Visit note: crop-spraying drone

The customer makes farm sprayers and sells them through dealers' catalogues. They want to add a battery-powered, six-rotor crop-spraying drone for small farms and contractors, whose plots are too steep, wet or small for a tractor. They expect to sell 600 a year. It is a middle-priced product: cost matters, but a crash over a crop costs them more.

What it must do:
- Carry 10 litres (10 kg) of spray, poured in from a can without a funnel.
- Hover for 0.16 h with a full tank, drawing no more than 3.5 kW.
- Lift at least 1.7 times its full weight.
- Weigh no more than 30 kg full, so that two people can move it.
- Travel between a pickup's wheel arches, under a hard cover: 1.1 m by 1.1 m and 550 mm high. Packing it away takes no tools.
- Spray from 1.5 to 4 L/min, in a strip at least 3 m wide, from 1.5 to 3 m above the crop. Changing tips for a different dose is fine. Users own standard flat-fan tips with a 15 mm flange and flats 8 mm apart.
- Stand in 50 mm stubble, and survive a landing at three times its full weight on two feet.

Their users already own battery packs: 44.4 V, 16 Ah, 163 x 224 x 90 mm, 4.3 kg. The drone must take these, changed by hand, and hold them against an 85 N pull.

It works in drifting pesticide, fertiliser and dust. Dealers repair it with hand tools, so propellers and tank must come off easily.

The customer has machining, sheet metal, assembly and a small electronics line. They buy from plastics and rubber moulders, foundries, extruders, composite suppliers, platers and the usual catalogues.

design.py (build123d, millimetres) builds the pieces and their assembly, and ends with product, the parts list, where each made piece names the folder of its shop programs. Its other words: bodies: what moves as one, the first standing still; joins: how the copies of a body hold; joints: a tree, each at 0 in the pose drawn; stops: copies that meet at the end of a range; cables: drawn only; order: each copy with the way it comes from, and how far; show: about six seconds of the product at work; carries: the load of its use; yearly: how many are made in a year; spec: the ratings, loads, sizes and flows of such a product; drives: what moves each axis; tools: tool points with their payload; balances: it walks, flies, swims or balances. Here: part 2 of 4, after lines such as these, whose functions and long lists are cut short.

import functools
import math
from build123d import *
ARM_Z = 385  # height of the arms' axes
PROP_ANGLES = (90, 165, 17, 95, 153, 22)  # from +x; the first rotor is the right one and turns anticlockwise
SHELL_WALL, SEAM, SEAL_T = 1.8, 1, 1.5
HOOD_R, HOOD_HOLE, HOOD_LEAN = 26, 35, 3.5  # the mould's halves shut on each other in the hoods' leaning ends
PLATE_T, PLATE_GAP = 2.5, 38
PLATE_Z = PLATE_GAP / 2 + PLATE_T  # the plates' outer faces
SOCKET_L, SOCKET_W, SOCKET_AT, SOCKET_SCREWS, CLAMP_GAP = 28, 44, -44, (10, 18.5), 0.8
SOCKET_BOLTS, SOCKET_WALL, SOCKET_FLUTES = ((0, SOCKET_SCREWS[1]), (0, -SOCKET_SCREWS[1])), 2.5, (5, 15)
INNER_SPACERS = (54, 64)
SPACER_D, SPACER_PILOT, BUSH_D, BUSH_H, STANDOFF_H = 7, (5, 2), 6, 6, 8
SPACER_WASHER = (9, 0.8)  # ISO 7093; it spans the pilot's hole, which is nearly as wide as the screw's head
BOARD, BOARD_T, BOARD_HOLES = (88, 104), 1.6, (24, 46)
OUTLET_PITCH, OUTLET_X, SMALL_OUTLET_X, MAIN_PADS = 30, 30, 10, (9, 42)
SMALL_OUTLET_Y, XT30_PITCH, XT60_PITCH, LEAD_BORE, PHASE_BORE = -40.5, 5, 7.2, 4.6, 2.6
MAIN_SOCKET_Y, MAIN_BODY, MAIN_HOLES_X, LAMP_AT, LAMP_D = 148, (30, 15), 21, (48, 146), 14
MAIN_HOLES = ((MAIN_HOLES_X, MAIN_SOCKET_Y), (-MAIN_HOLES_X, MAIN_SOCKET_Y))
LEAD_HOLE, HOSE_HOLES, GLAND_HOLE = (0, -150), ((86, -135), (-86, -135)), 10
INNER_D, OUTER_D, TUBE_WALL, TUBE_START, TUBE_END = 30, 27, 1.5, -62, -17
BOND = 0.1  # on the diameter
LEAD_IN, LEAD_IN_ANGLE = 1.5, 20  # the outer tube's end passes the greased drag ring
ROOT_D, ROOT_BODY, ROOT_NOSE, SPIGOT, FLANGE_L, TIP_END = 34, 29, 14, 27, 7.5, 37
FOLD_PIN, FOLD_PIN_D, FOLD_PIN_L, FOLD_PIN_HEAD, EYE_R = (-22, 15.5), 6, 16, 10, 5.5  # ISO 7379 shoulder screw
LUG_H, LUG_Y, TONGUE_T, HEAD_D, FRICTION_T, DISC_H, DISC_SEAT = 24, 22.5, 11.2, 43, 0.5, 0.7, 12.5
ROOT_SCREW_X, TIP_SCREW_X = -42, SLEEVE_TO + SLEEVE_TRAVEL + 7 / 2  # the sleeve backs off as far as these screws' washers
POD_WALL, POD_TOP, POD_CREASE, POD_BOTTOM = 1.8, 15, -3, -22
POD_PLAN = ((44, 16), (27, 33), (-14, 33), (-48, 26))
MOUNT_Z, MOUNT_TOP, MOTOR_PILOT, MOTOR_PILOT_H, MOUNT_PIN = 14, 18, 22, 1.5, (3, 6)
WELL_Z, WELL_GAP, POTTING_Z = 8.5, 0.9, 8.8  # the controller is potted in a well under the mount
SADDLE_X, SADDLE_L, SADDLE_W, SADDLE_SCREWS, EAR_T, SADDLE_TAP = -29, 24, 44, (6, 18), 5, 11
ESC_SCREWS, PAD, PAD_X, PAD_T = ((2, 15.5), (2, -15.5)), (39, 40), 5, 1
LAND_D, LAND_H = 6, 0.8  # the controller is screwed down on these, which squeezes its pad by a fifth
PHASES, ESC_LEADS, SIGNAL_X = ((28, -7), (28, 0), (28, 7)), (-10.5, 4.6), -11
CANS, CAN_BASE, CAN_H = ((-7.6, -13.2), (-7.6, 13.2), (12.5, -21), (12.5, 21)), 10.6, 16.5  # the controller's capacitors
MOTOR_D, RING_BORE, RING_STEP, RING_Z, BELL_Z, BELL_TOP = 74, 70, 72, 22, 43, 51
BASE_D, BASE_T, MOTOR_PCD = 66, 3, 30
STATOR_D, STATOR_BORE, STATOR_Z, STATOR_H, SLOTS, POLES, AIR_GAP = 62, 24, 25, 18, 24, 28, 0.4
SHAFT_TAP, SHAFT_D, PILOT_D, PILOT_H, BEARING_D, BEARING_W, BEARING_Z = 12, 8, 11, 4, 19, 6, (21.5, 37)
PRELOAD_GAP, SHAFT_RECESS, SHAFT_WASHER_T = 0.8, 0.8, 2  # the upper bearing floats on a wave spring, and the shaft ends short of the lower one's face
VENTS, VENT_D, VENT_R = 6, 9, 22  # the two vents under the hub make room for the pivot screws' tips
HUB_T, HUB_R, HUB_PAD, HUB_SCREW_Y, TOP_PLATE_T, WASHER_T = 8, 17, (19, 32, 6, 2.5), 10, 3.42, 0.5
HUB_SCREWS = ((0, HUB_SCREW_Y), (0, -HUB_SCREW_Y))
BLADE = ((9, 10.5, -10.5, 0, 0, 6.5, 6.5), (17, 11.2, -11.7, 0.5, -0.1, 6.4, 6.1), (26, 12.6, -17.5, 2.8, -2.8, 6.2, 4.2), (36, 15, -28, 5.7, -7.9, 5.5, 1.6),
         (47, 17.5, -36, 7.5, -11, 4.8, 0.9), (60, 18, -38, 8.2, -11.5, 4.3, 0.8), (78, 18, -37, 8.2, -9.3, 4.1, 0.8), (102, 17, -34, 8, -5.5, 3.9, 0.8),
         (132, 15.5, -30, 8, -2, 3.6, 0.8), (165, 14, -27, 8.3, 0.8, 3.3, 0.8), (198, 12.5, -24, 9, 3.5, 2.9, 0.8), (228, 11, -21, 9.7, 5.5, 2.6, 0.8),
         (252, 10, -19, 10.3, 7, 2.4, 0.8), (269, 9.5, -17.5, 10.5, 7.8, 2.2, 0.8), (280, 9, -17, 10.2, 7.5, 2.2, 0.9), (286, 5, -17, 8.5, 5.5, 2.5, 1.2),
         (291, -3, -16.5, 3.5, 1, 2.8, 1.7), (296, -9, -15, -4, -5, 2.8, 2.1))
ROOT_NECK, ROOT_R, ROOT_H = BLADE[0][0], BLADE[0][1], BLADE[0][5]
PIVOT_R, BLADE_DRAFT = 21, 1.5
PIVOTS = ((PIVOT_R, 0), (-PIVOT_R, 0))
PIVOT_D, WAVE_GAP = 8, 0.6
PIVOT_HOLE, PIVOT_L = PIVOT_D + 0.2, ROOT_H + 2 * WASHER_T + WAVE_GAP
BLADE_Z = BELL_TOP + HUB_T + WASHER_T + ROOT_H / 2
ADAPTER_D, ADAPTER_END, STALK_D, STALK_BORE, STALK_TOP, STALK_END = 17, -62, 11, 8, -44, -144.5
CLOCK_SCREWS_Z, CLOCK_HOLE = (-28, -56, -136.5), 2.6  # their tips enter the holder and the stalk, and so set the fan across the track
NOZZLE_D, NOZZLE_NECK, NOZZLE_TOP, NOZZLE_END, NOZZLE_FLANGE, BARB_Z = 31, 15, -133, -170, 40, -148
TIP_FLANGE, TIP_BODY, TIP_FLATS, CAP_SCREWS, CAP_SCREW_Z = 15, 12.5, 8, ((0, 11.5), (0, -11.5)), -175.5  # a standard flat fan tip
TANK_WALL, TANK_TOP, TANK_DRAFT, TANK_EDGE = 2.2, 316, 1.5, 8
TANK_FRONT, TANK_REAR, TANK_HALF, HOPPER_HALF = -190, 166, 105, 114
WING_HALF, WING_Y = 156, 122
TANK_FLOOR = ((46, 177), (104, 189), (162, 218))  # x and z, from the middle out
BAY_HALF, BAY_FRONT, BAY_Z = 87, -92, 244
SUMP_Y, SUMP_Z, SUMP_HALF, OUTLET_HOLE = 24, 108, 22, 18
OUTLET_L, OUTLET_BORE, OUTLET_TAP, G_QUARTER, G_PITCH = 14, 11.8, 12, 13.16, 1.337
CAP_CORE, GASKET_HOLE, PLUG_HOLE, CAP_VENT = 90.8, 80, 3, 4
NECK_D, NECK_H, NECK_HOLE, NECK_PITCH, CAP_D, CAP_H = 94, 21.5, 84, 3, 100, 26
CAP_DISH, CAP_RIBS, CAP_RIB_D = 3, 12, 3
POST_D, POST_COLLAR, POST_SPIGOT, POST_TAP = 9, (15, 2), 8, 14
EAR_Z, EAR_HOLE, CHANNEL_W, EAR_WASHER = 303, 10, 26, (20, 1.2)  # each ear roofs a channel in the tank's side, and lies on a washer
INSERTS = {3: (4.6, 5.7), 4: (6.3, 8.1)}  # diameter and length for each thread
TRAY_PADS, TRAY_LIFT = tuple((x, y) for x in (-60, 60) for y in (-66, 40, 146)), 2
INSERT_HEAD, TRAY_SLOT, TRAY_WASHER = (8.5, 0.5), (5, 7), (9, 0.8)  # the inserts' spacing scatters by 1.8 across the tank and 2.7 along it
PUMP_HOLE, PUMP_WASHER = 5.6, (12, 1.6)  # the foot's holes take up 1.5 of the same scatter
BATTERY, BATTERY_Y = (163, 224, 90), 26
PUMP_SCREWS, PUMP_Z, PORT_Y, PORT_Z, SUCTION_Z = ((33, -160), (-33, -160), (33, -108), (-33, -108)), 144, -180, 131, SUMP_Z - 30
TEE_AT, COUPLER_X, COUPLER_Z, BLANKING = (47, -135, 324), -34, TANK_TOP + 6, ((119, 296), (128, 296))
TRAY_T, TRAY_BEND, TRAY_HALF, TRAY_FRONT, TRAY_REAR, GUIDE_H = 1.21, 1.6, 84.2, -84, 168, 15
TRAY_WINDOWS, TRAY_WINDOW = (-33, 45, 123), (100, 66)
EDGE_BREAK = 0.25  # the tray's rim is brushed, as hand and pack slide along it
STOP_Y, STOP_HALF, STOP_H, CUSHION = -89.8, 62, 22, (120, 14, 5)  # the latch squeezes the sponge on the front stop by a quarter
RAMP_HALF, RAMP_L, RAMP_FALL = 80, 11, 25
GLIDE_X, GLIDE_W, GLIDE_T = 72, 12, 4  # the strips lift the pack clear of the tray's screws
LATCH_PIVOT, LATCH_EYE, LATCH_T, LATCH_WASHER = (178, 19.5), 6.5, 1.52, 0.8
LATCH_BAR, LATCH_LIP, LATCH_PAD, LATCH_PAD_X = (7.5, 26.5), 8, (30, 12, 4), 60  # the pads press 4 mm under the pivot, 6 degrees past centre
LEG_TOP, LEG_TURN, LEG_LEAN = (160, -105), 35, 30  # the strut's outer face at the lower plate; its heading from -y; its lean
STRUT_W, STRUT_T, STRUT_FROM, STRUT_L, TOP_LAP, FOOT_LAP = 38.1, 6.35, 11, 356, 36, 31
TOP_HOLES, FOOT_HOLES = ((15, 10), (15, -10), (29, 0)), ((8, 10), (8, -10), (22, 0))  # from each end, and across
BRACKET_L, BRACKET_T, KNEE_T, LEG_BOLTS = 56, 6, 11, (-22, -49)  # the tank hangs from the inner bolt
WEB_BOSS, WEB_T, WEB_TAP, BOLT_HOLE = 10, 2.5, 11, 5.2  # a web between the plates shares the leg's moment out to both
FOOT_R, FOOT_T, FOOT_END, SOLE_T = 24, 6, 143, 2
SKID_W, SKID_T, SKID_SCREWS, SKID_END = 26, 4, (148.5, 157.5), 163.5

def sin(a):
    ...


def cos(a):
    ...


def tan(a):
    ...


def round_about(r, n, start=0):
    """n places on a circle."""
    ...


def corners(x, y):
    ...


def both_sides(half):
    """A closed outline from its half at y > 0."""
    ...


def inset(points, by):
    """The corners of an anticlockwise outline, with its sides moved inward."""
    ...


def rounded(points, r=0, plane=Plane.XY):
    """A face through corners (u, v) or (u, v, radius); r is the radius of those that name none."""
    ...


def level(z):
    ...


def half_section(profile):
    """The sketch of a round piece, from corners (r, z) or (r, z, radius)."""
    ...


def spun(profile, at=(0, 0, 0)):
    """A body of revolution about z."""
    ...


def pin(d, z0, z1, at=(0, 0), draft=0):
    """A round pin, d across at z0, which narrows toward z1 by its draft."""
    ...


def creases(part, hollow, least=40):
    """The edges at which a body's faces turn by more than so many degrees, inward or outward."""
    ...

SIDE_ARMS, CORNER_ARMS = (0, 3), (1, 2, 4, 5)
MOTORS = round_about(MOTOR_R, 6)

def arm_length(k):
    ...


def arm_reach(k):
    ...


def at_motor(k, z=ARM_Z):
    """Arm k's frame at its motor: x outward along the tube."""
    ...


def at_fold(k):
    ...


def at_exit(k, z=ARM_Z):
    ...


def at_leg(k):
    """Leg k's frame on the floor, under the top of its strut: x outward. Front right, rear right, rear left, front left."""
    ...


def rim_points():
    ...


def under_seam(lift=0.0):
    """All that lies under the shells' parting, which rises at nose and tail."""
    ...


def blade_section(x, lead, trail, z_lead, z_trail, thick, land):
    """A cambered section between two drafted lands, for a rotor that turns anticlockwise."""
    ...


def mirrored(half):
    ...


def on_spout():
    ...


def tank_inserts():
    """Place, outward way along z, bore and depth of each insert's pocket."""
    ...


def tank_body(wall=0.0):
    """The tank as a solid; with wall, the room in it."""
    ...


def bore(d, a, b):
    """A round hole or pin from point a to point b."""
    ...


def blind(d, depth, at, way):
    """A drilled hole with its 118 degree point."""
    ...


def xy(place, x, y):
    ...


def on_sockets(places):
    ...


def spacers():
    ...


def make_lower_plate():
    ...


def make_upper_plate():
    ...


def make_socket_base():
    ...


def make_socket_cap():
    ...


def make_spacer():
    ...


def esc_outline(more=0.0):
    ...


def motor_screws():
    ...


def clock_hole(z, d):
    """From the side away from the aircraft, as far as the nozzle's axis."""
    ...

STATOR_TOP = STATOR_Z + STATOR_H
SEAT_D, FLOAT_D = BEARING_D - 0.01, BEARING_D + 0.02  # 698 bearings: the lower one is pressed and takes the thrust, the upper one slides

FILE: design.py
def base_profile():
    """Outside from the top down to the pilot's end, and the two bearing seats from their mouths inward."""
    seat, slide, post, pilot = SEAT_D / 2, FLOAT_D / 2, (STATOR_BORE - 0.04) / 2, MOTOR_PILOT / 2 - 0.03
    low, high, end = BEARING_Z[0] + BEARING_W, BEARING_Z[1] - PRELOAD_GAP, MOUNT_TOP - MOTOR_PILOT_H
    outside = [(post - 0.5, STATOR_TOP), (post, STATOR_TOP - 0.5), (post, STATOR_Z), (19, STATOR_Z), (19, MOUNT_TOP + BASE_T), (BASE_D / 2, MOUNT_TOP + BASE_T),
               (BASE_D / 2, MOUNT_TOP), (pilot, MOUNT_TOP), (pilot, end + 0.4), (pilot - 0.4, end)]
    return outside, [(slide + 0.3, STATOR_TOP), (slide, STATOR_TOP - 0.3), (slide, high), (8.2, high)], [(seat + 0.3, end), (seat, end + 0.3), (seat, low), (8.2, low)]


def make_motor_base():
    outside, upper, lower = base_profile()
    with BuildPart() as base:
        revolve(half_section([*outside, *lower, *upper[::-1]]))
        for places, d in ((motor_screws(), 4), (PHASES, 3.5)):
            with Locations(*[(*p, STATOR_Z) for p in places]):
                Hole(d / 2)
    return base.part


def ring_profile():
    """The outside, from the top down."""
    r, step = MOTOR_D / 2, RING_STEP / 2 + 0.04  # knurled, so that it still drives the bell when hot
    return [(step - 0.3, BELL_Z + 3), (step, BELL_Z + 2.7), (step, BELL_Z), (r, BELL_Z), (r, RING_Z + 0.4), (r - 0.4, RING_Z)]


def make_flux_ring():
    with BuildPart() as ring:
        revolve(half_section([(RING_BORE / 2, BELL_Z + 3), *ring_profile(), (RING_BORE / 2, RING_Z)]))
    return ring.part


CEILING, BELL_HOLE = BELL_Z + 3.5, SHAFT_D - 0.03


def bell_profile():
    """The top from the middle out, the rim's groove, and the boss under the ceiling."""
    r = MOTOR_D / 2
    return ([(15, BELL_TOP), (15.5, BELL_TOP - 0.5), (r - 1, BELL_TOP - 1.7), (r, BELL_TOP - 2.7)],
            [(r, CEILING + 0.9), (r - 0.4, CEILING + 0.9), (r - 0.4, CEILING + 0.3), (r, CEILING + 0.3)],
            [(16.5, CEILING), (16.5, STATOR_TOP + 0.8), (5.5, STATOR_TOP + 0.8), (5.5, STATOR_TOP)])


def make_bell():
    top, groove, boss = bell_profile()
    with BuildPart() as bell:
        revolve(half_section([(BELL_HOLE / 2, BELL_TOP), *top, *groove, (MOTOR_D / 2, BELL_Z), (RING_STEP / 2, BELL_Z), (RING_STEP / 2, CEILING, 0.2), *boss, (BELL_HOLE / 2, STATOR_TOP)]))
        for places, d in ((HUB_SCREWS, 4), (round_about(VENT_R, VENTS), VENT_D)):
            with Locations(*[(*p, BELL_TOP) for p in places]):
                Hole(d / 2)
    return bell.part


def shaft_profile():
    r, head, low, top = SHAFT_D / 2, PILOT_D / 2 - 0.03, BEARING_Z[0] + SHAFT_RECESS, BELL_TOP + PILOT_H
    return [(r - 0.4, low), (r, low + 0.4), (r, BELL_TOP), (head, BELL_TOP), (head, top - 0.5), (head - 0.5, top)]


def make_motor_shaft():
    profile = shaft_profile()
    with BuildPart() as shaft:
        revolve(half_section([(0, profile[0][1]), *profile, (0, profile[-1][1])]))
        add(blind(5, SHAFT_TAP, (0, 0, profile[0][1]), (0, 0, 1)), mode=Mode.SUBTRACT)
    return shaft.part


def tube_piece(outside, inside, length):
    """A turned sleeve with its edges broken."""
    r = outside / 2
    with BuildPart() as sleeve:
        revolve(half_section([(inside / 2, 0), (r - 0.3, 0), (r, 0.3), (r, length - 0.3), (r - 0.3, length), (inside / 2, length)]))
    return sleeve.part


BEARING_SPACER = (11, SHAFT_D + 0.1, BEARING_Z[1] - BEARING_Z[0] - BEARING_W)
PIVOT_BUSH = (PIVOT_D - 0.05, 5.1, PIVOT_L)


def make_bearing_spacer():
    """The shaft's screw clamps the inner rings through this, and not through the balls"""
    return tube_piece(*BEARING_SPACER)


def make_pivot_bush():
    """Clamped between the hub's plates: the blade swings on it, and a wave spring gives the friction"""
    return tube_piece(*PIVOT_BUSH)


def hub_outline():
    """Two pivot eyes, and straight sides that touch a middle circle."""
    r = HUB_R
    a = math.degrees(math.acos((r - ROOT_R) / PIVOT_R))
    with BuildSketch() as outline:
        Circle(r)
        with Locations(*PIVOTS):
            Circle(ROOT_R)
        quarter = [(PIVOT_R + ROOT_R * cos(a), ROOT_R * sin(a)), (r * cos(a), r * sin(a))]
        Polygon(*both_sides(mirrored(quarter)), align=None)
    return outline.sketch


def make_hub():
    with BuildPart() as hub:
        extrude(hub_outline(), HUB_T)
        with BuildSketch(level(HUB_T)):  # the pad that ends the blades' fold
            RectangleRounded(*HUB_PAD[:3])
        extrude(amount=HUB_PAD[3])
        for places, d in ((PIVOTS, 5), (HUB_SCREWS, 4.5), ([(0, 0)], PILOT_D)):
            with Locations(*[(*p, HUB_T + HUB_PAD[3]) for p in places]):
                Hole(d / 2)
    return hub.part


def make_hub_plate():
    with BuildPart() as plate:
        extrude(hub_outline(), TOP_PLATE_T)
        for places, d in ((PIVOTS, 5.3), (HUB_SCREWS, 8.2)):  # the propeller comes off whole
            with Locations(*[(*p, TOP_PLATE_T) for p in places]):
                Hole(d / 2)
    return plate.part


def make_blade_washer():
    with BuildPart() as washer:
        Cylinder(9, WASHER_T, align=(Align.CENTER, Align.CENTER, Align.MIN))
        Hole(PIVOT_HOLE / 2)
    return washer.part


@functools.cache
def blade_body():
    with BuildPart() as blade:
        flank = ROOT_R - ROOT_H / 2 * tan(BLADE_DRAFT)
        revolve(half_section([(0, -ROOT_H / 2), (flank, -ROOT_H / 2), (ROOT_R, 0), (flank, ROOT_H / 2), (0, ROOT_H / 2)]))
        extrude(rounded(mirrored([(flank, -ROOT_H / 2), (ROOT_R, 0), (flank, ROOT_H / 2)]), plane=Plane.YZ), ROOT_NECK, dir=(1, 0, 0))
        split(bisect_by=Plane.YZ.offset(ROOT_NECK), keep=Keep.BOTTOM)
        loft([Face(blade_section(*row)) for row in BLADE])
        Hole(PIVOT_HOLE / 2)
    return blade.part


def make_anticlockwise_blade():
    with BuildPart() as blade:
        add(blade_body())
    return blade.part


def make_clockwise_blade():
    with BuildPart() as blade:
        add(mirror(blade_body(), Plane.XZ, mode=Mode.PRIVATE))
    return blade.part


# ---------------------------------------------------------------- made pieces: legs, in a leg's frame
LEG_Z = ARM_Z - PLATE_Z


def slant(down, behind=0.0):
    """x and z of a point so far down the strut's outer face from the lower plate, and so far behind it."""
    return down * sin(LEG_LEAN) - behind * cos(LEG_LEAN), LEG_Z - down * cos(LEG_LEAN) - behind * sin(LEG_LEAN)


def slant_at(z, behind=0.0):
    return (LEG_Z - z) * tan(LEG_LEAN) - behind / cos(LEG_LEAN), z


def on_strut(down, across=0.0, behind=0.0):
    """A frame on the strut: x down it, z out of its face."""
    x, z = slant(down, behind)
    return Plane((x, across, z), x_dir=(sin(LEG_LEAN), 0, -cos(LEG_LEAN)), z_dir=(cos(LEG_LEAN), 0, sin(LEG_LEAN))).location


def strut_holes():
    """Down the strut and across it: three at the top, then three at the foot."""
    return [*TOP_HOLES, *[(STRUT_L - x, y) for x, y in FOOT_HOLES]]


def bracket_section():
    """Thickest at the knee, where the moment is greatest."""
    end, flat = STRUT_FROM + TOP_LAP, LEG_Z - BRACKET_T
    return [(-BRACKET_L, LEG_Z, 0.5), (-BRACKET_L, flat, 0.5), (LEG_BOLTS[1] + POST_D, flat, 5), (*slant_at(LEG_Z - KNEE_T, STRUT_T + KNEE_T), 4),
            (*slant(end, STRUT_T + BRACKET_T), 0.5), (*slant(end, STRUT_T), 0.5), (*slant_at(LEG_Z, STRUT_T), 0.5)]


def foot_section():
    end, back, top = STRUT_FROM + STRUT_L, STRUT_T + FOOT_T, SOLE_T + FOOT_T
    return [(FOOT_END, top, 0.5), (FOOT_END, SOLE_T, 0.5), (*slant_at(SOLE_T), FOOT_R), slant(end), slant(end, STRUT_T), (*slant(end - FOOT_LAP, STRUT_T), 0.5), (*slant(end - FOOT_LAP, back), 0.5), (*slant_at(top, back), FOOT_R - 10)]


def leg_profile(section, strut_screws, upright_holes):
    with BuildPart() as part:
        extrude(rounded(section, plane=Plane.XZ), STRUT_W / 2, both=True)
        add([on_strut(STRUT_FROM + x, y) * pin(4, -STRUT_T + 1, -STRUT_T - KNEE_T - 1) for x, y in strut_screws], mode=Mode.SUBTRACT)
        add(upright_holes, mode=Mode.SUBTRACT)
    return part.part


def make_leg_bracket():
    """The outer bolt screws into it, and the inner one passes through to the tank's post."""
    return leg_profile(bracket_section(), strut_holes()[:3], [pin(d, LEG_Z - KNEE_T - 2, LEG_Z, (x, 0)) for x, d in zip(LEG_BOLTS, (5, BOLT_HOLE))])


def web_section():
    outer, inner = LEG_BOLTS
    with BuildSketch() as section:
        with Locations((outer, 0), (inner, 0)):
            Circle(WEB_BOSS / 2)
        with Locations(((outer + inner) / 2, 0)):
            Rectangle(outer - inner, WEB_T)
            Circle(3)
        fillet([v for v in section.vertices() if abs(abs(v.Y) - WEB_T / 2) < 0.01], 1)
    return section.sketch


def make_leg_web():
    with BuildPart() as web:
        extrude(web_section(), PLATE_GAP)
        with Locations(*[(x, 0, PLATE_GAP) for x in LEG_BOLTS]):
            Hole(BOLT_HOLE / 2)
        add(blind(3, WEB_TAP, (sum(LEG_BOLTS) / 2, 0, PLATE_GAP), (0, 0, -1)), mode=Mode.SUBTRACT)
    return web.part


def make_foot():
    return leg_profile(foot_section(), strut_holes()[3:], [pin(4, SOLE_T - 1, SOLE_T + FOOT_T + 1, (x, 0)) for x in SKID_SCREWS])


def make_strut():
    with BuildPart() as strut:
        Box(STRUT_L, STRUT_W, STRUT_T, align=(Align.MIN, Align.CENTER, Align.MAX))
        fillet(strut.edges().filter_by(Axis.X), 1.5)
        with Locations(*strut_holes()):
            CounterSinkHole(4.5 / 2, 9 / 2, counter_sink_angle=90)
    return strut.part


def skid_holes():
    return [xy(at_leg(k), x, 0) for k in (0, 1) for x in SKID_SCREWS]


def make_skid():
    middle = sum(x for x, _ in skid_holes()) / 4
    x, y = xy(at_leg(1), SKID_END, 0)
    ends = [(middle + u, y - (middle + u - x) * tan(LEG_TURN)) for u in (SKID_W / 2, -SKID_W / 2)]
    with BuildPart() as skid:
        with BuildSketch():
            add(rounded(both_sides(ends), 3))
            with Locations(*skid_holes()):
                Circle(4.5 / 2, mode=Mode.SUBTRACT)
        extrude(amount=SKID_T)
    return skid.part


def make_sole():
    with BuildPart() as sole:
        with BuildSketch():
            RectangleRounded(22, STRUT_W - 2, 3)
        extrude(amount=SOLE_T)
    return sole.part


# ---------------------------------------------------------------- made pieces: tank and nozzles
@functools.cache
def tank_outside():
    """The tank as its mould forms it."""
    with BuildPart() as body:
        add(tank_body())
        add([pin(11.5, BAY_Z - 1, BAY_Z + TRAY_LIFT, p, 20) for p in TRAY_PADS])
        add([pin(d, z + way, z - way * depth, (x, y)) for (x, y, z), way, d, depth in tank_inserts()], mode=Mode.SUBTRACT)
    return body.part


def make_tank():
    def boss(at, way, d, depth):
        """The wall as it builds up round an insert."""
        r, root = d / 2 + TANK_WALL, TANK_WALL + (TRAY_LIFT if at[:2] in TRAY_PADS else 0)
        profile = [(0, 0, 0), (r + 1.5, 0, 0), (r + 1.5, root, 0), (r, root + 1.5, 0), (r, depth + TANK_WALL, TANK_WALL), (0, depth + TANK_WALL, 0)]
        return spun([(u, -way * v, radius) for u, v, radius in profile], at)
    with BuildPart() as room:
        add(tank_body(TANK_WALL))
        add([boss(*insert) for insert in tank_inserts()], mode=Mode.SUBTRACT)
    with BuildPart() as tank:
        add(tank_outside())
        add(room.part, mode=Mode.SUBTRACT)
        add([on_spout() * pin(NECK_HOLE, 1, -TANK_WALL - 1), pin(OUTLET_HOLE, SUMP_Z - 1, SUMP_Z + TANK_WALL + 1, (0, SUMP_Y))], mode=Mode.SUBTRACT)
        add([bore(PLUG_HOLE, (x, -WING_Y - 2, z), (x, -WING_Y + 8, z)) for x, z in BLANKING], mode=Mode.SUBTRACT)
    return tank.part


def neck_profile():
    """The threaded outside and the inside from the top, and the spigot from below."""
    r, spigot = NECK_D / 2, NECK_HOLE / 2 - 0.1
    return [(r - 2, NECK_H), (r, NECK_H - 2), (r, 0)], [(r - 4.5, NECK_H), (r - 4.5, 3), (spigot - 2.4, 3), (spigot - 2.4, -3)], [(spigot - 0.5, -3), (spigot, -2.5), (spigot, 0)]


def make_neck():
    outside, inside, spigot = neck_profile()
    with BuildPart() as neck:
        revolve(half_section([*outside, *spigot[::-1], *inside[::-1]]))
    return neck.part


def cap_profile():
    """The outside from the vent to the rim, the thread, and the inside back to the vent."""
    r, under, top, vent = CAP_D / 2, NECK_H + 1.7, NECK_H + 5, CAP_VENT / 2
    dish = top - CAP_DISH
    return ([(vent, dish), (31, dish, 6), (37, top, 6), (r - 0.5, top, 3), (r, top - CAP_H + 1)], [(NECK_D / 2, top - CAP_H + 1), (NECK_D / 2, NECK_H - 0.1)],
            [(CAP_CORE / 2, NECK_H - 0.1), (CAP_CORE / 2, under), (36, under, 3), (32, dish - 2.3, 6), (vent, dish - 2.3)])


def cap_ribs():
    (r, rim), high = cap_profile()[0][-1], CAP_H - 5
    return [pin(CAP_RIB_D, rim, rim + high, p, 1.2) for p in round_about(r - 0.5, CAP_RIBS, 180 / CAP_RIBS)]


def make_cap():
    with BuildPart() as cap:
        revolve(half_section([p for run in cap_profile() for p in run]))  # the hole in the middle takes the vent valve
        add(cap_ribs())
    return cap.part


def make_cap_gasket():
    with BuildPart() as gasket:
        Cylinder(CAP_CORE / 2 + 0.1, 2, align=(Align.CENTER, Align.CENTER, Align.MIN))
        Hole(GASKET_HOLE / 2)
    return gasket.part


def outlet_profile():
    """The spigot from inside the tank, and the boss from its lower end."""
    r = OUTLET_HOLE / 2 - 0.1
    return [(r - 0.5, TANK_WALL), (r, TANK_WALL - 0.5), (r, 0), (15, 0)], [(11, -OUTLET_L), (11, -7), (15, -3)]


def make_outlet():
    spigot, boss = outlet_profile()
    with BuildPart() as outlet:  # G1/4 inside
        revolve(half_section([(OUTLET_BORE / 2, TANK_WALL), *spigot, *boss[::-1], (G_QUARTER / 2, -OUTLET_L), (G_QUARTER / 2, OUTLET_TAP - OUTLET_L), (OUTLET_BORE / 2, OUTLET_TAP - OUTLET_L)]))
    return outlet.part


POST_TOP, TOMMY_Z = LEG_Z - BRACKET_T, TANK_TOP + 14


def post_profile():
    """The spigot through the tank's ear, and the stem down to the collar."""
    spigot, r, collar, over = POST_SPIGOT / 2, POST_D / 2, POST_COLLAR[0] / 2, TANK_TOP + POST_COLLAR[1]
    return [(spigot - 0.5, EAR_Z), (spigot, EAR_Z + 0.5), (spigot, TANK_TOP), (collar, TANK_TOP)], [(r - 0.3, POST_TOP), (r, POST_TOP - 0.3), (r, over), (collar, over)]


def make_tank_post():
    spigot, stem = post_profile()
    with BuildPart() as post:
        revolve(half_section([(0, EAR_Z), *spigot, *stem[::-1], (0, POST_TOP)]))
        add([blind(5, POST_TAP, (0, 0, EAR_Z), (0, 0, 1)), blind(5, POST_TAP, (0, 0, POST_TOP), (0, 0, -1))], mode=Mode.SUBTRACT)
        with Locations(Location((0, 0, TOMMY_Z), (0, 90, 0))):  # a bar holds it here while its bolt is tightened
            Hole(3 / 2)
    return post.part


def bent(points, thick, radius, plane):
    """The section of a bent strip, from the corners of its left face; the inside of each bend has this radius."""
    other = inset(points, -thick)
    for k, along in ((0, Vector(*points[1]) - Vector(*points[0])), (-1, Vector(*points[-1]) - Vector(*points[-2]))):
        other[k] = (points[k][0] + thick * along.Y / along.length, points[k][1] - thick * along.X / along.length)
    left = [(Vector(*b) - Vector(*a)).cross(Vector(*c) - Vector(*b)).Z > 0 for a, b, c in zip(points, points[1:], points[2:])]
    near, far = [[0, *[radius + thick * (turn != inner) for turn in left], 0] for inner in (True, False)]
    return rounded([*[(*p, r) for p, r in zip(points, near)], *[(*p, r) for p, r in zip(other, far)][::-1]], plane=plane)


RAMP_Y, GUIDE_NOTCH = TRAY_REAR + 2, BATTERY_Y + BATTERY[1] / 2 - 4


def ramp_line(z, start):
    """y and z along the tray's floor and down its ramp."""
    knee = RAMP_Y + (z - TRAY_T) * tan(RAMP_FALL / 2)
    return [(start, z), (knee, z), (knee + RAMP_L * cos(RAMP_FALL), z - RAMP_L * sin(RAMP_FALL))]


def guide_outline():
    """A side guide from the side: the latch's bar comes down on the notch, and turns in the ear."""
    (y, z), r, low = LATCH_PIVOT, LATCH_EYE, LATCH_BAR[0]
    return [(TRAY_FRONT, 0), (TRAY_REAR, 0), (TRAY_REAR, low - 2), (y + r, z - r, r), (y + r, z + r, r), (y - r, z + r, r), (y - r - 22, low, 3),
            (GUIDE_NOTCH, low, 2), (GUIDE_NOTCH, GUIDE_H, 2), (TRAY_FRONT, GUIDE_H, 3)]

def make_battery_tray():
    with BuildPart() as tray:
        channel = [(-TRAY_HALF, 40), (-TRAY_HALF, TRAY_T), (TRAY_HALF, TRAY_T), (TRAY_HALF, 40)]
        extrude(bent(channel, TRAY_T, TRAY_BEND, Plane.XZ), 200, both=True)
        extrude(rounded(guide_outline(), plane=Plane.YZ), 100, both=True, mode=Mode.INTERSECT)
        extrude(bent([(STOP_Y, STOP_H), (STOP_Y, TRAY_T), (TRAY_FRONT, TRAY_T)], TRAY_T, TRAY_BEND, Plane.YZ), STOP_HALF, both=True)
        extrude(bent(ramp_line(TRAY_T, TRAY_REAR), TRAY_T, TRAY_BEND, Plane.YZ), RAMP_HALF, both=True)
        chamfer([e for e in creases(tray.part, hollow=False) if e.length > TRAY_T + 0.05 or e.geom_type != GeomType.LINE], EDGE_BREAK)
        with BuildSketch():
            with Locations(*[(0, y) for y in TRAY_WINDOWS]):
                RectangleRounded(*TRAY_WINDOW, 10)
            with Locations(*TRAY_PADS):
                SlotOverall(TRAY_SLOT[1], TRAY_SLOT[0], rotation=90)
        extrude(amount=TRAY_T, mode=Mode.SUBTRACT)
        with Locations(Location((0, *LATCH_PIVOT), (0, 90, 0))):
            Hole(4.2 / 2)
    return tray.part


LATCH_HALF, LATCH_PRESS = TRAY_HALF + TRAY_T + LATCH_WASHER, 0.4
LATCH_Y = BATTERY_Y + BATTERY[1] / 2 + LATCH_PAD[2] - LATCH_PRESS + LATCH_T  # the bar's rear face
LIP_HALF, CHEEK_TOP = LATCH_HALF - 4, LATCH_BAR[1] - TRAY_BEND - LATCH_T - 1


def cheek_outline():
    """The latch from the side."""
    (y, z), r, front, low = LATCH_PIVOT, LATCH_EYE, LATCH_Y - LATCH_T, LATCH_BAR[0]
    return [(front, low), (front + 10, low), (y + r, z - r, r - 0.5), (y + r, z + r, r - 0.5), (front + 10, CHEEK_TOP), (front, CHEEK_TOP)]


def make_battery_latch():
    """It swings up and over from behind, and comes down past centre against the pack; the lip stiffens the bar and takes a finger."""
    with BuildPart() as latch:
        bail = [(-LATCH_HALF, 200), (-LATCH_HALF, LATCH_Y), (LATCH_HALF, LATCH_Y), (LATCH_HALF, 200)]
        extrude(bent(bail, LATCH_T, TRAY_BEND, Plane.XY), 40, both=True)
        extrude(rounded(cheek_outline(), plane=Plane.YZ), 100, both=True, mode=Mode.INTERSECT)
        under = LATCH_BAR[1] - LATCH_T
        extrude(bent([(LATCH_Y + LATCH_LIP, under), (LATCH_Y, under), (LATCH_Y, CHEEK_TOP)], LATCH_T, TRAY_BEND, Plane.YZ), LIP_HALF, both=True)
        with Locations(Location((0, *LATCH_PIVOT), (0, 90, 0))):
            Hole(4.2 / 2)
    return latch.part


STALK_SEAT = STALK_D + BOND


def make_nozzle_adapter():
    with BuildPart() as adapter:
        r, seat = ADAPTER_D / 2, STALK_SEAT / 2
        revolve(half_section([(seat + 0.4, POD_BOTTOM), (r, POD_BOTTOM), (r, ADAPTER_END + 0.5), (r - 0.5, ADAPTER_END), (seat + 0.4, ADAPTER_END), (seat, ADAPTER_END + 0.4), (seat, POD_BOTTOM - 0.4)]))
        add([clock_hole(z, 2.5) for z in CLOCK_SCREWS_Z[:2]], mode=Mode.SUBTRACT)
    return adapter.part


def make_stalk():
    with BuildPart() as stalk:
        with BuildSketch(level(STALK_END)):
            Circle(STALK_D / 2)
            Circle(STALK_BORE / 2, mode=Mode.SUBTRACT)
        extrude(amount=STALK_TOP - STALK_END)
        add([clock_hole(z, CLOCK_HOLE) for z in CLOCK_SCREWS_Z[1:]], mode=Mode.SUBTRACT)
    return stalk.part


VALVE_ROOM, TIP_SEAT, CAP_TAP = (12, 17), NOZZLE_END - 4.5, 10


def nozzle_profile():
    """The neck from the top, and the barrel from below."""
    r, neck = NOZZLE_D / 2, NOZZLE_NECK / 2
    return [(neck - 0.4, NOZZLE_TOP), (neck, NOZZLE_TOP - 0.4), (neck, NOZZLE_TOP - 12), (r, NOZZLE_TOP - 19)], [(r - 0.4, NOZZLE_END), (r, NOZZLE_END + 0.4)]


def make_nozzle_body():
    neck, barrel = nozzle_profile()
    r, top = VALVE_ROOM[0] / 2, NOZZLE_END + VALVE_ROOM[1]
    with BuildPart() as body:
        revolve(half_section([(STALK_SEAT / 2, NOZZLE_TOP), *neck, *barrel[::-1], (r, NOZZLE_END), (r, top), (5 / 2, top), (5 / 2, BARB_Z), (STALK_SEAT / 2, BARB_Z)]))
        add([clock_hole(CLOCK_SCREWS_Z[2], 2.5), *[blind(3, CAP_TAP, (*p, NOZZLE_END), (0, 0, 1)) for p in CAP_SCREWS]], mode=Mode.SUBTRACT)
    return body.part


KEY_Z, NOZZLE_BOTTOM = TIP_SEAT - 2.5, TIP_SEAT - 4.5


def nozzle_cap_profile():
    """The upper cone and the inside from the top, and the lower cone from below: the barrel's pilot, the tip's 15 mm flange and its 12.5 mm body."""
    top, flange, pilot, seat, hole = NOZZLE_END + 1.5, NOZZLE_FLANGE / 2, NOZZLE_D / 2 + 0.05, TIP_FLANGE / 2 + 0.1, TIP_BODY / 2 + 0.15
    return ([(pilot + 1, top), (flange, NOZZLE_END - 4)],
            [(pilot, top), (pilot, NOZZLE_END), (seat, NOZZLE_END), (seat, TIP_SEAT), (hole, TIP_SEAT), (hole, KEY_Z)],
            [(15, NOZZLE_BOTTOM), (flange, NOZZLE_END - 6)])


def tip_key():
    """The slot that takes the tip's flats; the fan spreads along it."""
    return rounded(corners(TIP_FLANGE / 2, TIP_FLATS / 2 + 0.1), 2.5)


def make_nozzle_cap():
    upper, inside, lower = nozzle_cap_profile()
    with BuildPart() as cap:
        revolve(half_section([*upper, *lower[::-1], (0, NOZZLE_BOTTOM), (0, KEY_Z), *inside[::-1]]))
        extrude(Pos(0, 0, NOZZLE_BOTTOM) * tip_key(), KEY_Z - NOZZLE_BOTTOM, mode=Mode.SUBTRACT)
        with Locations(*[Location((*p, NOZZLE_BOTTOM), (180, 0, 0)) for p in CAP_SCREWS]):
            CounterBoreHole(3.2 / 2, 6 / 2, CAP_SCREW_Z - NOZZLE_BOTTOM)
    return cap.part


# ---------------------------------------------------------------- bought pieces
def solid_of(*bodies, less=()):
    with BuildPart() as part:
        add(list(bodies))
        if less:
            add(list(less), mode=Mode.SUBTRACT)
    return part.part


def block(size, z=0.0, r=1.5, at=(0, 0)):
    return Solid.extrude(Pos(*at, z) * rounded(corners(size[0] / 2, size[1] / 2), r), (0, 0, size[2]))


def turned_x(profile):
    """A body of revolution about x, from corners (x, r)."""
    return Solid.revolve(rounded(list(profile)), 360, Axis.X)


def hexagon(flats, z0, z1):
    return Solid.extrude(rounded(round_about(flats / 2 / cos(30), 6), plane=level(z0)), (0, 0, z1 - z0))


def shank(d, length):
    return [(0, -length), (0.39 * d, -length), (d / 2, 0.12 * d - length)]


def button_screw(d, length):
    head, high, key = {3: (5.7, 1.65, 2), 4: (7.6, 2.2, 2.5), 5: (9.5, 2.75, 3)}[d]
    return solid_of(spun([*shank(d, length), (d / 2, 0), (head / 2, 0), (head / 2, 0.15 * high), (0.45 * head, 0.4 * high), (0.2 * head + 0.3, high), (0, high)]), less=[hexagon(key, 0.35 * high, high)])


def cap_screw(d, length):
    head, key = {2.5: (4.5, 2), 3: (5.5, 2.5), 4: (7, 3)}[d]
    return solid_of(spun([*shank(d, length), (d / 2, 0), (head / 2, 0), (head / 2, 0.9 * d), (head / 2 - 0.1 * d, d), (0, d)]), less=[hexagon(key, 0.45 * d, d)])


def countersunk_screw(d, length):
    return solid_of(spun([*shank(d, length), (d / 2, -0.62 * d), (1.12 * d, 0), (0, 0)]), less=[hexagon({3: 2, 4: 2.5}[d], -0.44 * d, 0)])


def tube(d, x0, x1, across, upright, lead_in=0):
    """A roll-wrapped carbon tube along x, with a screw hole right across, and a locating hole from above."""
    with BuildPart() as part:
        with BuildSketch(Plane.YZ.offset(x0)):
            Circle(d / 2)
            Circle(d / 2 - TUBE_WALL, mode=Mode.SUBTRACT)
        extrude(amount=x1 - x0)
        if lead_in:
            end = part.faces().sort_by(Axis.X)[0]
            chamfer(end.outer_wire().edges(), lead_in * tan(LEAD_IN_ANGLE), lead_in, reference=end)
        with Locations(Location((across, 0, 0), (90, 0, 0))):
            Hole(3.2 / 2)
        with Locations((upright, 0, d / 2)):
            Hole(3.1 / 2, d / 2)
    return part.part


def inner_tube_sizes(k):
    out = arm_length(k) - arm_reach(k)
    return INNER_D, TUBE_START - out, -ROOT_BODY, ROOT_SCREW_X, SOCKET_AT - out


def outer_tube_sizes(k):
    return OUTER_D, FLANGE_L, arm_reach(k) + TUBE_END, TIP_SCREW_X, arm_reach(k) + SADDLE_X


def make_side_inner_tube():
    return tube(*inner_tube_sizes(0))


def make_corner_inner_tube():
    return tube(*inner_tube_sizes(1))


def make_side_outer_tube():
    return tube(*outer_tube_sizes(0), LEAD_IN)


def make_corner_outer_tube():
    return tube(*outer_tube_sizes(1), LEAD_IN)


def make_blanking_plug():
    r = PLUG_HOLE / 2 + 0.06
    return solid_of(spun([(0, -6), (1, -6), (r + 0.3, -3.6), (r, -3), (r, 0), (2.75, 0), (2.75, 0.8), (1.6, 1.6), (0, 1.6)]))


def make_gland():
    """A grommet for the belly's floor, which lies on z = 0."""
    r = GLAND_HOLE / 2 + 0.1
    return solid_of(spun([(3, -1.5), (r + 2, -1.5, 0.7), (r + 2, 0), (r, 0), (r, SHELL_WALL), (r + 1.5, SHELL_WALL), (r + 0.5, SHELL_WALL + 1.5), (3, SHELL_WALL + 1.5)]))


def ring(outside, inside, z0, z1):
    return solid_of(spun([(inside / 2, z0), (outside / 2, z0), (outside / 2, z1), (inside / 2, z1)]))


def make_wave_spring():
    """Three waves of 0.2 mm strip, drawn as the ring that they fill"""
    return ring(16, 8.4, -0.2, WAVE_GAP)


def lock_nut(d):
    flats, body, collar, high = {3: (5.5, 2.4, 5.2, 4), 4: (7, 3.2, 6.6, 5), 5: (8, 4.7, 7.5, 6.2)}[d]
    return solid_of(hexagon(flats, 0, body), pin(collar, body, high, draft=15), less=[pin(d, 0, high)])


def make_disc_spring():
    """Drawn as it is squeezed."""
    return solid_of(spun([(2.6, 0.1), (6, 0), (6, DISC_H - 0.1), (2.6, DISC_H)]))


def make_preload_spring():
    """Three waves of 0.2 mm strip, drawn as the ring that they fill"""
    return ring(18.6, 16, -PRELOAD_GAP - 0.2, 0)


def make_standoff():
    return solid_of(hexagon(5.5, 0, STANDOFF_H), spun([*shank(3, 8), (1.5, 0), (0, 0)]), less=[pin(3, STANDOFF_H - 6.5, STANDOFF_H)])


def make_insert(d):
    return ring(INSERTS[d][0], d, -INSERTS[d][1], 0)


def make_tray_insert():
    """The slotted tray is clamped on its head, and not on the tank's plastic."""
    return solid_of(make_insert(3), ring(INSERT_HEAD[0], 3, 0, INSERT_HEAD[1]))


def make_vent_valve():
    """A duckbill in the cap, whose top lies on z = 0: air goes in, and no liquid comes out."""
    r, wall = CAP_VENT / 2 + 0.2, 2.3
    return solid_of(spun([(1, 0.8), (3.5, 0.8), (3.5, 0), (r, 0), (r, -wall), (r + 0.6, -wall), (r - 0.2, -4), (0.7, -10), (0, -10), (0, -9.7), (1, -4)]))


def make_fold_pin():
    r, head, thread = FOLD_PIN_D / 2 - 0.01, FOLD_PIN_HEAD / 2, 9.5
    return solid_of(spun([*shank(5, FOLD_PIN_L + thread), (2.5, -FOLD_PIN_L), (r - 0.3, -FOLD_PIN_L), (r, 0.3 - FOLD_PIN_L), (r, 0), (head, 0), (head, 4), (head - 0.5, 4.5), (0, 4.5)]), less=[hexagon(3, 2, 4.5)])


def make_mount_pin():
    r, end = MOUNT_PIN[0] / 2, MOUNT_PIN[1]
    return solid_of(spun([(0, 0), (r - 0.3, 0), (r, 0.3), (r, end - 0.3), (r - 0.3, end), (0, end)]))


def make_pod_collar():
    """It closes the pod's notch round the tube."""
    r, end = OUTER_D / 2 - 0.3, POD_PLAN[-1][0]
    return solid_of(turned_x([(end, r), (end, r + 3.5), (end - 6, r + 3, 1.5), (end - 6, r)]))


def make_potting():
    """It covers the board with its leads' ends, and grips the leads; only the capacitors stand out of it"""
    with BuildPart() as potting:
        extrude(Pos(0, 0, POTTING_Z) * esc_outline(WELL_GAP), MOUNT_Z - POTTING_Z)
        extrude(Pos(0, 0, ESC_Z - BOARD_T) * esc_outline(), BOARD_T, mode=Mode.SUBTRACT)
        extrude(Pos(PAD_X, 0, ESC_Z) * rounded(corners(PAD[0] / 2, PAD[1] / 2), 3), LAND_H, mode=Mode.SUBTRACT)
        add([block((CAN_BASE, CAN_BASE, CAN_H), ESC_Z - BOARD_T - CAN_H, 0.5, p) for p in CANS], mode=Mode.SUBTRACT)
        add([*[pin(4.5, POTTING_Z, ESC_Z, p) for p in ESC_SCREWS], *[pin(PHASE_BORE, ESC_Z, MOUNT_Z, p) for p in PHASES]], mode=Mode.SUBTRACT)
    return potting.part


def make_grommet():
    r, hole = INNER_D / 2 - 0.05, HOOD_HOLE / 2
    with BuildPart() as grommet:
        add(turned_x([(-6, r + 0.5), (-5.5, r), (2.5, r), (3, r + 0.5), (3, 21.5, 1.5), (0, 21.5), (0, hole), (-3.1, hole), (-3.1, 20), (-6, 19, 0.5)]))
    return grommet.part


def make_stator():
    """Twenty-four wound teeth on a hub."""
    with BuildPart() as stator:
        with BuildSketch(level(STATOR_Z)):
            Circle(STATOR_D / 2)
            with PolarLocations(25.5, SLOTS, 180 / SLOTS):
                Rectangle(12, 0.9, mode=Mode.SUBTRACT)
            Circle(STATOR_BORE / 2, mode=Mode.SUBTRACT)
        extrude(amount=STATOR_H)
        with BuildSketch(level(STATOR_Z - 2.5)):  # the coils' end turns
            with PolarLocations(24.6, SLOTS):
                Trapezoid(6.2, 9.6, 84, rotation=90)
        extrude(amount=STATOR_H + 5)
    return stator.part


def make_magnets():
    inside = STATOR_D / 2 + AIR_GAP
    with BuildPart() as magnets:
        with BuildSketch(level(STATOR_Z)):
            Circle(RING_BORE / 2 - 0.03)
            Circle(inside, mode=Mode.SUBTRACT)
            with PolarLocations(inside, POLES):
                Rectangle(5.6, 1.2, mode=Mode.SUBTRACT)
        extrude(amount=STATOR_H)
    return magnets.part


@functools.cache
def rim_seals():
    """The strips between the shells, which squeeze them by a third: the nose's, and the one from the right arm to the rear right one."""
    def plan(by):
        with BuildSketch() as outline:
            Polygon(*inset([(p.X, p.Y) for p in rim_points()], by), align=None)
            with Locations(*[at_exit(k, 0) * Pos(-25 - by, 0, 0) for k in range(6)]):
                Rectangle(50, 2 * (HOOD_R - by))
        return outline.sketch
    with BuildPart() as seal:
        extrude(plan(0.3) - plan(1.9), 25, both=True)
        add(under_seam(SEAL_T - SEAM / 2), mode=Mode.INTERSECT)
        add(under_seam(-SEAM / 2), mode=Mode.SUBTRACT)
        add([at_exit(k, 0) * block((20, HOOD_HOLE + 0.2, 10), -5, 0) for k in range(6)], mode=Mode.SUBTRACT)
    strips = seal.solids()
    return solid_of(strips.sort_by(Axis.Y)[0]), solid_of(max(strips, key=lambda s: 3 * s.center().X + s.center().Y))


def make_socket(w, h, length):
    """A right-angle power socket on the board, its mouth at x = 0."""
    return solid_of(block((length, w, h), 0, 0.8, (-length / 2, 0)), less=[block((7, w - 2.4, h - 2), 1, 0, (-3.5, 0))])


def make_plug(w, h, length):
    return solid_of(block((length, w, h), 0, 0.8, (length / 2, 0)), block((7, w - 2.34, h - 2), 1, 0, (-3.5, 0)))


XT60, XT30 = (15.6, 8.4), (10, 5.2)
CONTROLLER, CONTROLLER_Y = (45, 70, 16), -10
POWER_MODULE, POWER_MODULE_AT = (34, 44, 14), (34, -112)
RECEIVER, RECEIVER_Y = (44, 28, 12), 104


PLUG, PORT_Z_UP = (10, 6, 3), 7
SIDE_PORTS = (*((side, y) for side in (1, -1) for y in (4, -4, -12, -24)), (1, 18))  # motors, then pump or power module; the lamp
END_PORT = (14, CONTROLLER[1] / 2)  # the radio's at the rear right, the satellite receiver's at the front left


def ports():
    """The flight controller's sockets, in its own frame: x outward."""
    return [*[Location((side * CONTROLLER[0] / 2, y - CONTROLLER_Y, PORT_Z_UP), (0, 0, 90 - 90 * side)) for side, y in SIDE_PORTS],
            *[Location((side * END_PORT[0], side * END_PORT[1], PORT_Z_UP), (0, 0, 90 * side)) for side in (1, -1)]]


def make_flight_controller():
    with BuildPart() as case:
        add(block(CONTROLLER, r=4))
        chamfer(case.faces().sort_by(Axis.Z)[-1].edges(), 2)
        add([port * block((PLUG[0], PLUG[1] - 0.06, PLUG[2]), -PLUG[2] / 2, 0) for port in ports()], mode=Mode.SUBTRACT)
    return case.part


def make_satellite_receiver():
    return solid_of(spun([(0, 0), (25, 0), (25, 12, 6), (0, 13)]))


def make_status_lamp():
    return solid_of(block((22, 22, 6), 0, 3), spun([(0, -17), (LAMP_D / 2, -17, 5), (LAMP_D / 2, 0), (0, 0)]))


MOUTH, PLUG_END = -26, -50  # under the main socket's flange


def make_main_socket():
    """Its flange stands on z = 0, and its mouth looks down."""
    return solid_of(block((2 * MAIN_HOLES_X + 8, 18, 3), 0, 4), block((*MAIN_BODY, 7 - MOUTH), MOUTH, 4),
                    less=[block((26, 11, 12), MOUTH, 3), *[pin(3.2, -1, 4, (x, 0)) for x, _ in MAIN_HOLES]])


def make_battery_plug():
    return solid_of(block((*MAIN_BODY, MOUTH - PLUG_END), PLUG_END, 4), block((26.06, 11.06, 12), MOUTH, 3))


def make_battery():
    with BuildPart() as battery:
        Box(*BATTERY, align=(Align.CENTER, Align.CENTER, Align.MIN))
        fillet(battery.edges(), 5)
    return battery.part


def make_glide_strip():
    """It runs on down the ramp, so that the pack meets no edge."""
    with BuildPart() as strip:
        extrude(bent(ramp_line(TRAY_T + GLIDE_T, TRAY_FRONT), GLIDE_T, TRAY_T + TRAY_BEND, Plane.YZ), GLIDE_W / 2, both=True)
    return strip.part


def make_filler_basket():
    """It hangs on the neck's ledge; its mesh is drawn as a few slots"""
    with BuildPart() as basket:
        add(spun([(0, -42), (32, -42, 4), (38.5, 3), (42.2, 3), (42.2, 4.2), (37.7, 4.2), (31.2, -41.2, 3.2), (0, -41.2)]))
        with BuildSketch(level(-34)):
            with PolarLocations(35, 12):
                Rectangle(10, 11)
        extrude(amount=30, mode=Mode.SUBTRACT)
    return basket.part


def along_y(profile, z):
    return Pos(0, 0, z) * Solid.revolve(rounded(list(profile)), 360, Axis.Y)


PUMP_SHAFT = [(0, -164), (7, -164), (7, -156), (3, -156), (3, -140), (14, -140), (14, -96), (3, -96), (3, -80), (0, -80)]


def make_pump():
    """Foot, motor, drive housing, valve head with its barb and its push-in outlet, and pressure switch."""
    floor = TANK_FLOOR[0][1]
    foot = [block((82, 86, 5), floor - 5, 6, (0, -140)), block((36, 70, 14), floor - 17, 3, (0, -140))]
    barrel = along_y([(0, -190), (23, -190, 3), (23, -170), (26, -170), (26, -150), (23, -146), (23, -80, 3), (0, -80)], PUMP_Z)
    head = [block((46, 20, 24), PORT_Z - 9, 4, (0, PORT_Y + 0.5)), block((29, 22, 32), PORT_Z - 14, 4, (0, -192)),
            *[bore(7, (x, -192, PUMP_Z + z), (x, -170, PUMP_Z + z)) for x, z in round_about(20, 3, 30)[:2]],
            *[Pos(x, 0, z) * along_y([(0, -192), (2.5, -192, 1.2), (2.5, -189), (0, -189)], PUMP_Z) for x, z in ((-12.5, 12.5), (0, 10), (12.5, 12.5))]]  # the valve head's screws
    ports = [bore(14, (-28, PORT_Y, PORT_Z), (28, PORT_Y, PORT_Z)), bore(8.3, (-40, PORT_Y, PORT_Z), (0, PORT_Y, PORT_Z)),
             Pos(0, PORT_Y, PORT_Z) * turned_x([(28, 0), (28, 6), (32, 6), (32, 7.5), (46, 7.5), (47, 6), (50, 6), (51, 7.5), (63, 7.5), (63, 6.5), (66, 6.5), (66, 0)])]
    return solid_of(*foot, barrel, *head, *ports, less=[along_y([(r + 0.3 * (r > 3) + 0.02 * (r == 3), y + (0.2 if k > 5 or k in (2, 3) else -0.2)) for k, (r, y) in enumerate(PUMP_SHAFT)], PUMP_Z),
                                                        bore(5.5, (-40, PORT_Y, PORT_Z), (54, PORT_Y, PORT_Z)), bore(7.75, (54, PORT_Y, PORT_Z), (66, PORT_Y, PORT_Z)),
                                                        *[pin(PUMP_HOLE, floor - 6, floor, p) for p in PUMP_SCREWS]])


def make_pump_shaft():
    return solid_of(along_y(PUMP_SHAFT, PUMP_Z))


def hose(outside, inside, radius, *points):
    """A hose through these corners, each bent to the radius."""
    with BuildPart() as part:
        with BuildLine() as path:
            FilletPolyline(*points, radius=radius)
        with BuildSketch(Plane(points[0], z_dir=Vector(points[1]) - Vector(points[0]))):
            Circle(outside / 2)
            Circle(inside / 2, mode=Mode.SUBTRACT)
        sweep(path=path.line)
    return part.part


METER_Y = (SUMP_Y - 68, SUMP_Y - 24)
HOSE_X, HOSE_Y = 83, TANK_FRONT - 5


def make_suction_hose():
    """No bend is tighter than the 35 mm that this hose bears."""
    return hose(12, 8, 35, (-28, PORT_Y, PORT_Z), (-90, PORT_Y, PORT_Z), (-90, -114, 101), (0, -114, 97), (0, METER_Y[0] - 20, SUCTION_Z), (0, METER_Y[0], SUCTION_Z))


def make_pressure_hose():
    x, y, z = TEE_AT
    return hose(8, 5.5, 22, (54, PORT_Y, PORT_Z), (96, PORT_Y, PORT_Z), (96, HOSE_Y, 184), (HOSE_X, HOSE_Y, 224), (HOSE_X, HOSE_Y, z + 2), (x, -172, z), (x, y - 8, z))


def make_tee():
    collets = [bore(9, (-23, 0, 0), (23, 0, 0)), bore(12, (0, -23, 0), (0, -20, 0))]
    return solid_of(bore(12, (-20, 0, 0), (20, 0, 0)), bore(15, (0, -20, 0), (0, -4, 0)), bore(11, (0, -6, 0), (0, 0, 0)), block((12, 12, 5), TANK_TOP - TEE_AT[2], 2), *collets,
                    less=[bore(4.5, (-23, 0, 0), (23, 0, 0)), bore(5.5, (0, -8, 0), (0, 0, 0)), bore(7.75, (0, -23, 0), (0, -8, 0))])


def make_hose_coupler():
    half = [(16, 3), (16, 4.5), (13, 4.5), (13, 6), (3, 6), (2, 5)]
    return solid_of(turned_x([*half, *[(-x, r) for x, r in reversed(half)]]))


def make_flow_meter():
    y0, y1 = METER_Y
    return solid_of(along_y([(3, y0 - 12), (4.15, y0 - 12), (4.15, y0), (9, y0), (9, y0 + 8), (13, y0 + 10), (13, y1 - 10), (9, y1 - 8), (9, y1), (6.03, y1), (6.03, y1 + 14), (3, y1 + 14)], SUCTION_Z),
                    block((16, 18, 9), SUCTION_Z + 10, 2, (0, (y0 + y1) / 2)))


OUTLET_END = SUMP_Z - OUTLET_L
ELBOW_TOP = OUTLET_END + 9


def make_outlet_elbow():
    z, mouth = SUCTION_Z, METER_Y[1] - SUMP_Y
    return solid_of(pin(G_QUARTER, OUTLET_END, ELBOW_TOP), hexagon(17, OUTLET_END - 5, OUTLET_END), pin(15, z - 7, OUTLET_END - 5), bore(19, (0, mouth + 1, z), (0, -8.5, z)), bore(13, (0, -9, z), (0, 0, z)),
                    less=[pin(8, z - 4.5, ELBOW_TOP), bore(7, (0, -10, z), (0, 0, z)), bore(12, (0, mouth, z), (0, mouth + 14, z))])


def make_strainer():
    """It stands in the outlet's elbow, and comes out of the tank with it."""
    floor = SUMP_Z + TANK_WALL - ELBOW_TOP
    with BuildPart() as strainer:
        add(spun([(3.2, -6), (4.04, -6), (4.04, 0), (5.5, 0), (5.5, floor + 26, 2), (0, floor + 26), (0, floor + 25), (4.7, floor + 25, 1), (4.7, 1), (3.2, 1)]))
        with BuildSketch(level(floor)):
            with PolarLocations(5, 8):
                Rectangle(3, 2)
        extrude(amount=22, mode=Mode.SUBTRACT)
    return strainer.part


def make_hose_clip():
    """A one-ear clip round z."""
    return solid_of(pin(13.2, -3.5, 3.5), block((3, 5, 7), -3.5, 0.8, (7.5, 0)), less=[pin(11.8, -4, 4)])


LEAD_X, LEAD_PLUG_Z, TIES_Z = 73, (184, 230), (240, 268, 296)


def make_lead_plug():
    return solid_of(block((11, 9, LEAD_PLUG_Z[1] - LEAD_PLUG_Z[0]), LEAD_PLUG_Z[0], 3, (LEAD_X, HOSE_Y - 1)))


def make_cable_tie():
    return solid_of(block((21.6, 10.4, 3.6), -1.8, 5, (-5.6, 0)), block((5, 4.5, 4.5), -2.25, 0.5, (7.4, 0)), less=[block((19.6, 8.4, 6), -3, 4, (-5.6, 0))])


BARB_TOP = BARB_Z + 9


def make_nozzle_barb():
    stem = spun([(0, BARB_Z - 4), (2.5, BARB_Z - 4), (2.5, BARB_Z), (2, BARB_Z), (2, BARB_TOP - 3), (2.4, BARB_TOP - 3), (1.9, BARB_TOP), (0, BARB_TOP)])
    return solid_of(stem, hexagon(7, BARB_Z, BARB_Z + 3), less=[pin(3, BARB_Z - 4, BARB_TOP)])


def make_check_valve():
    z = TIP_SEAT + 2
    return solid_of(spun([(2.5, z), (7.5, z), (7.5, z + 1.5), (5, z + 1.5), (5, z + 19), (2.5, z + 19)]))


def make_spray_tip():
    """Its slot, and so its fan, lies along the flats."""
    z, flange, r = TIP_SEAT, TIP_FLANGE / 2, TIP_BODY / 2
    flats = [block((TIP_FLANGE, 4, 5), z - 7.3, 0, (0, s * (TIP_FLATS / 2 + 2))) for s in (1, -1)]
    return solid_of(spun([(2, z + 2), (flange, z + 2), (flange, z), (r, z), (r, z - 6.5, 1), (0.9, z - 6.5), (0.9, z - 4), (2, z - 3)]), less=[block((TIP_FLANGE, 1.2, 2), z - 7, 0), *flats])


# ---------------------------------------------------------------- assembly
SIX, FOUR = range(6), range(4)
HANDS = (1, -1) * 3
BODY = Pos(0, 0, ARM_Z)
FLIP = Rot(180, 0, 0)
BOARD_Z = STANDOFF_H - PLATE_GAP / 2
PLATFORM_Z = PLATE_Z + BUSH_H
TRAY_Z = BAY_Z + TRAY_LIFT + INSERT_HEAD[1]
HUB_TOP = BELL_TOP + HUB_T
ESC_Z = MOUNT_Z - LAND_H


def up(places, z, on=BODY):
    """Frames that stand upright at these places."""
    return [on * Pos(x, y, z) for x, y in places]


def down(places, z, on=BODY):
    return [p * FLIP for p in up(places, z, on)]


def at_rotor(k):
    return Location((*MOTORS[k], ARM_Z), (0, 0, PROP_ANGLES[k]))


def at_blade(k, j):
    return at_rotor(k) * Rot(0, 0, 180 * j) * Pos(PIVOT_R, 0, BLADE_Z)


def at_outlet(k):
    """The mouth of arm k's socket on the distribution board."""
    side = 1 if k in (0, 1, 5) else -1
    return BODY * Location((side * BOARD[0] / 2, (0, 1, 1, 0, -1, -1)[k] * OUTLET_PITCH, BOARD_Z + BOARD_T), (0, 0, 0 if side > 0 else 180))


def at_small_outlet(side):
    return BODY * Location((side * SMALL_OUTLET_X, -BOARD[1] / 2, BOARD_Z + BOARD_T), (0, 0, -90))


def across(k, x, d):
    """Two screws that face each other through a tube."""
    return [at_fold(k) * Location((x, s * d / 2, 0), (-90 * s, 0, 0)) for s in (1, -1)]


def on_latch_pivot(x):
    """Both sides, so far from the middle, with z outward."""
    return [Location((s * x, LATCH_PIVOT[0], TRAY_Z + LATCH_PIVOT[1]), (0, 90 * s, 0)) for s in (1, -1)]


def copies(piece, places):
    return [place * piece for place in places]


if __name__ == "__main__":
    motors, folds, rotors = [at_motor(k) for k in SIX], [at_fold(k) for k in SIX], [at_rotor(k) for k in SIX]
    nozzles, legs = [at_motor(k) for k in SIDE_ARMS], [at_leg(k) for k in FOUR]
    blades = [at_blade(k, j) for k in SIX for j in (0, 1)]
    standoffs = [*corners(*BOARD_HOLES), *MAIN_HOLES]
    socket_screws = on_sockets(corners(*SOCKET_SCREWS))
    here, halves, tray = Location(), [Location(), Rot(0, 0, 180)], Pos(0, 0, TRAY_Z)
    nose_seal, side_seal = rim_seals()
    assembly = Compound(children=[
        BODY * Pos(0, 0, -PLATE_Z) * make_lower_plate(),  # Lower plate-1
        BODY * Pos(0, 0, PLATE_GAP / 2) * make_upper_plate(),  # Upper plate-1
        *copies(make_socket_base(), [at_exit(k) * Pos(SOCKET_AT, 0, 0) * FLIP for k in SIX]),  # Socket base
        *copies(make_socket_cap(), [at_exit(k) * Pos(SOCKET_AT, 0, 0) for k in SIX]),  # Socket cap
        *copies(button_screw(3, 10), [*down(socket_screws, -PLATE_Z), *up(socket_screws, PLATE_Z)]),  # Socket screw
        *copies(cap_screw(3, 30), up(on_sockets(SOCKET_BOLTS), PLATE_GAP / 2)),  # Socket bolt
        *copies(button_screw(3, 8), [at_exit(k) * Pos(SOCKET_AT, 0, PLATE_Z) for k in SIX]),  # Locating screw
        *copies(make_spacer(), up(spacers(), -PLATE_GAP / 2)),  # Spacer
        *copies(ring(SPACER_WASHER[0], 3.2, 0, SPACER_WASHER[1]), down(corners(*INNER_SPACERS), -PLATE_Z)),  # Spacer washer
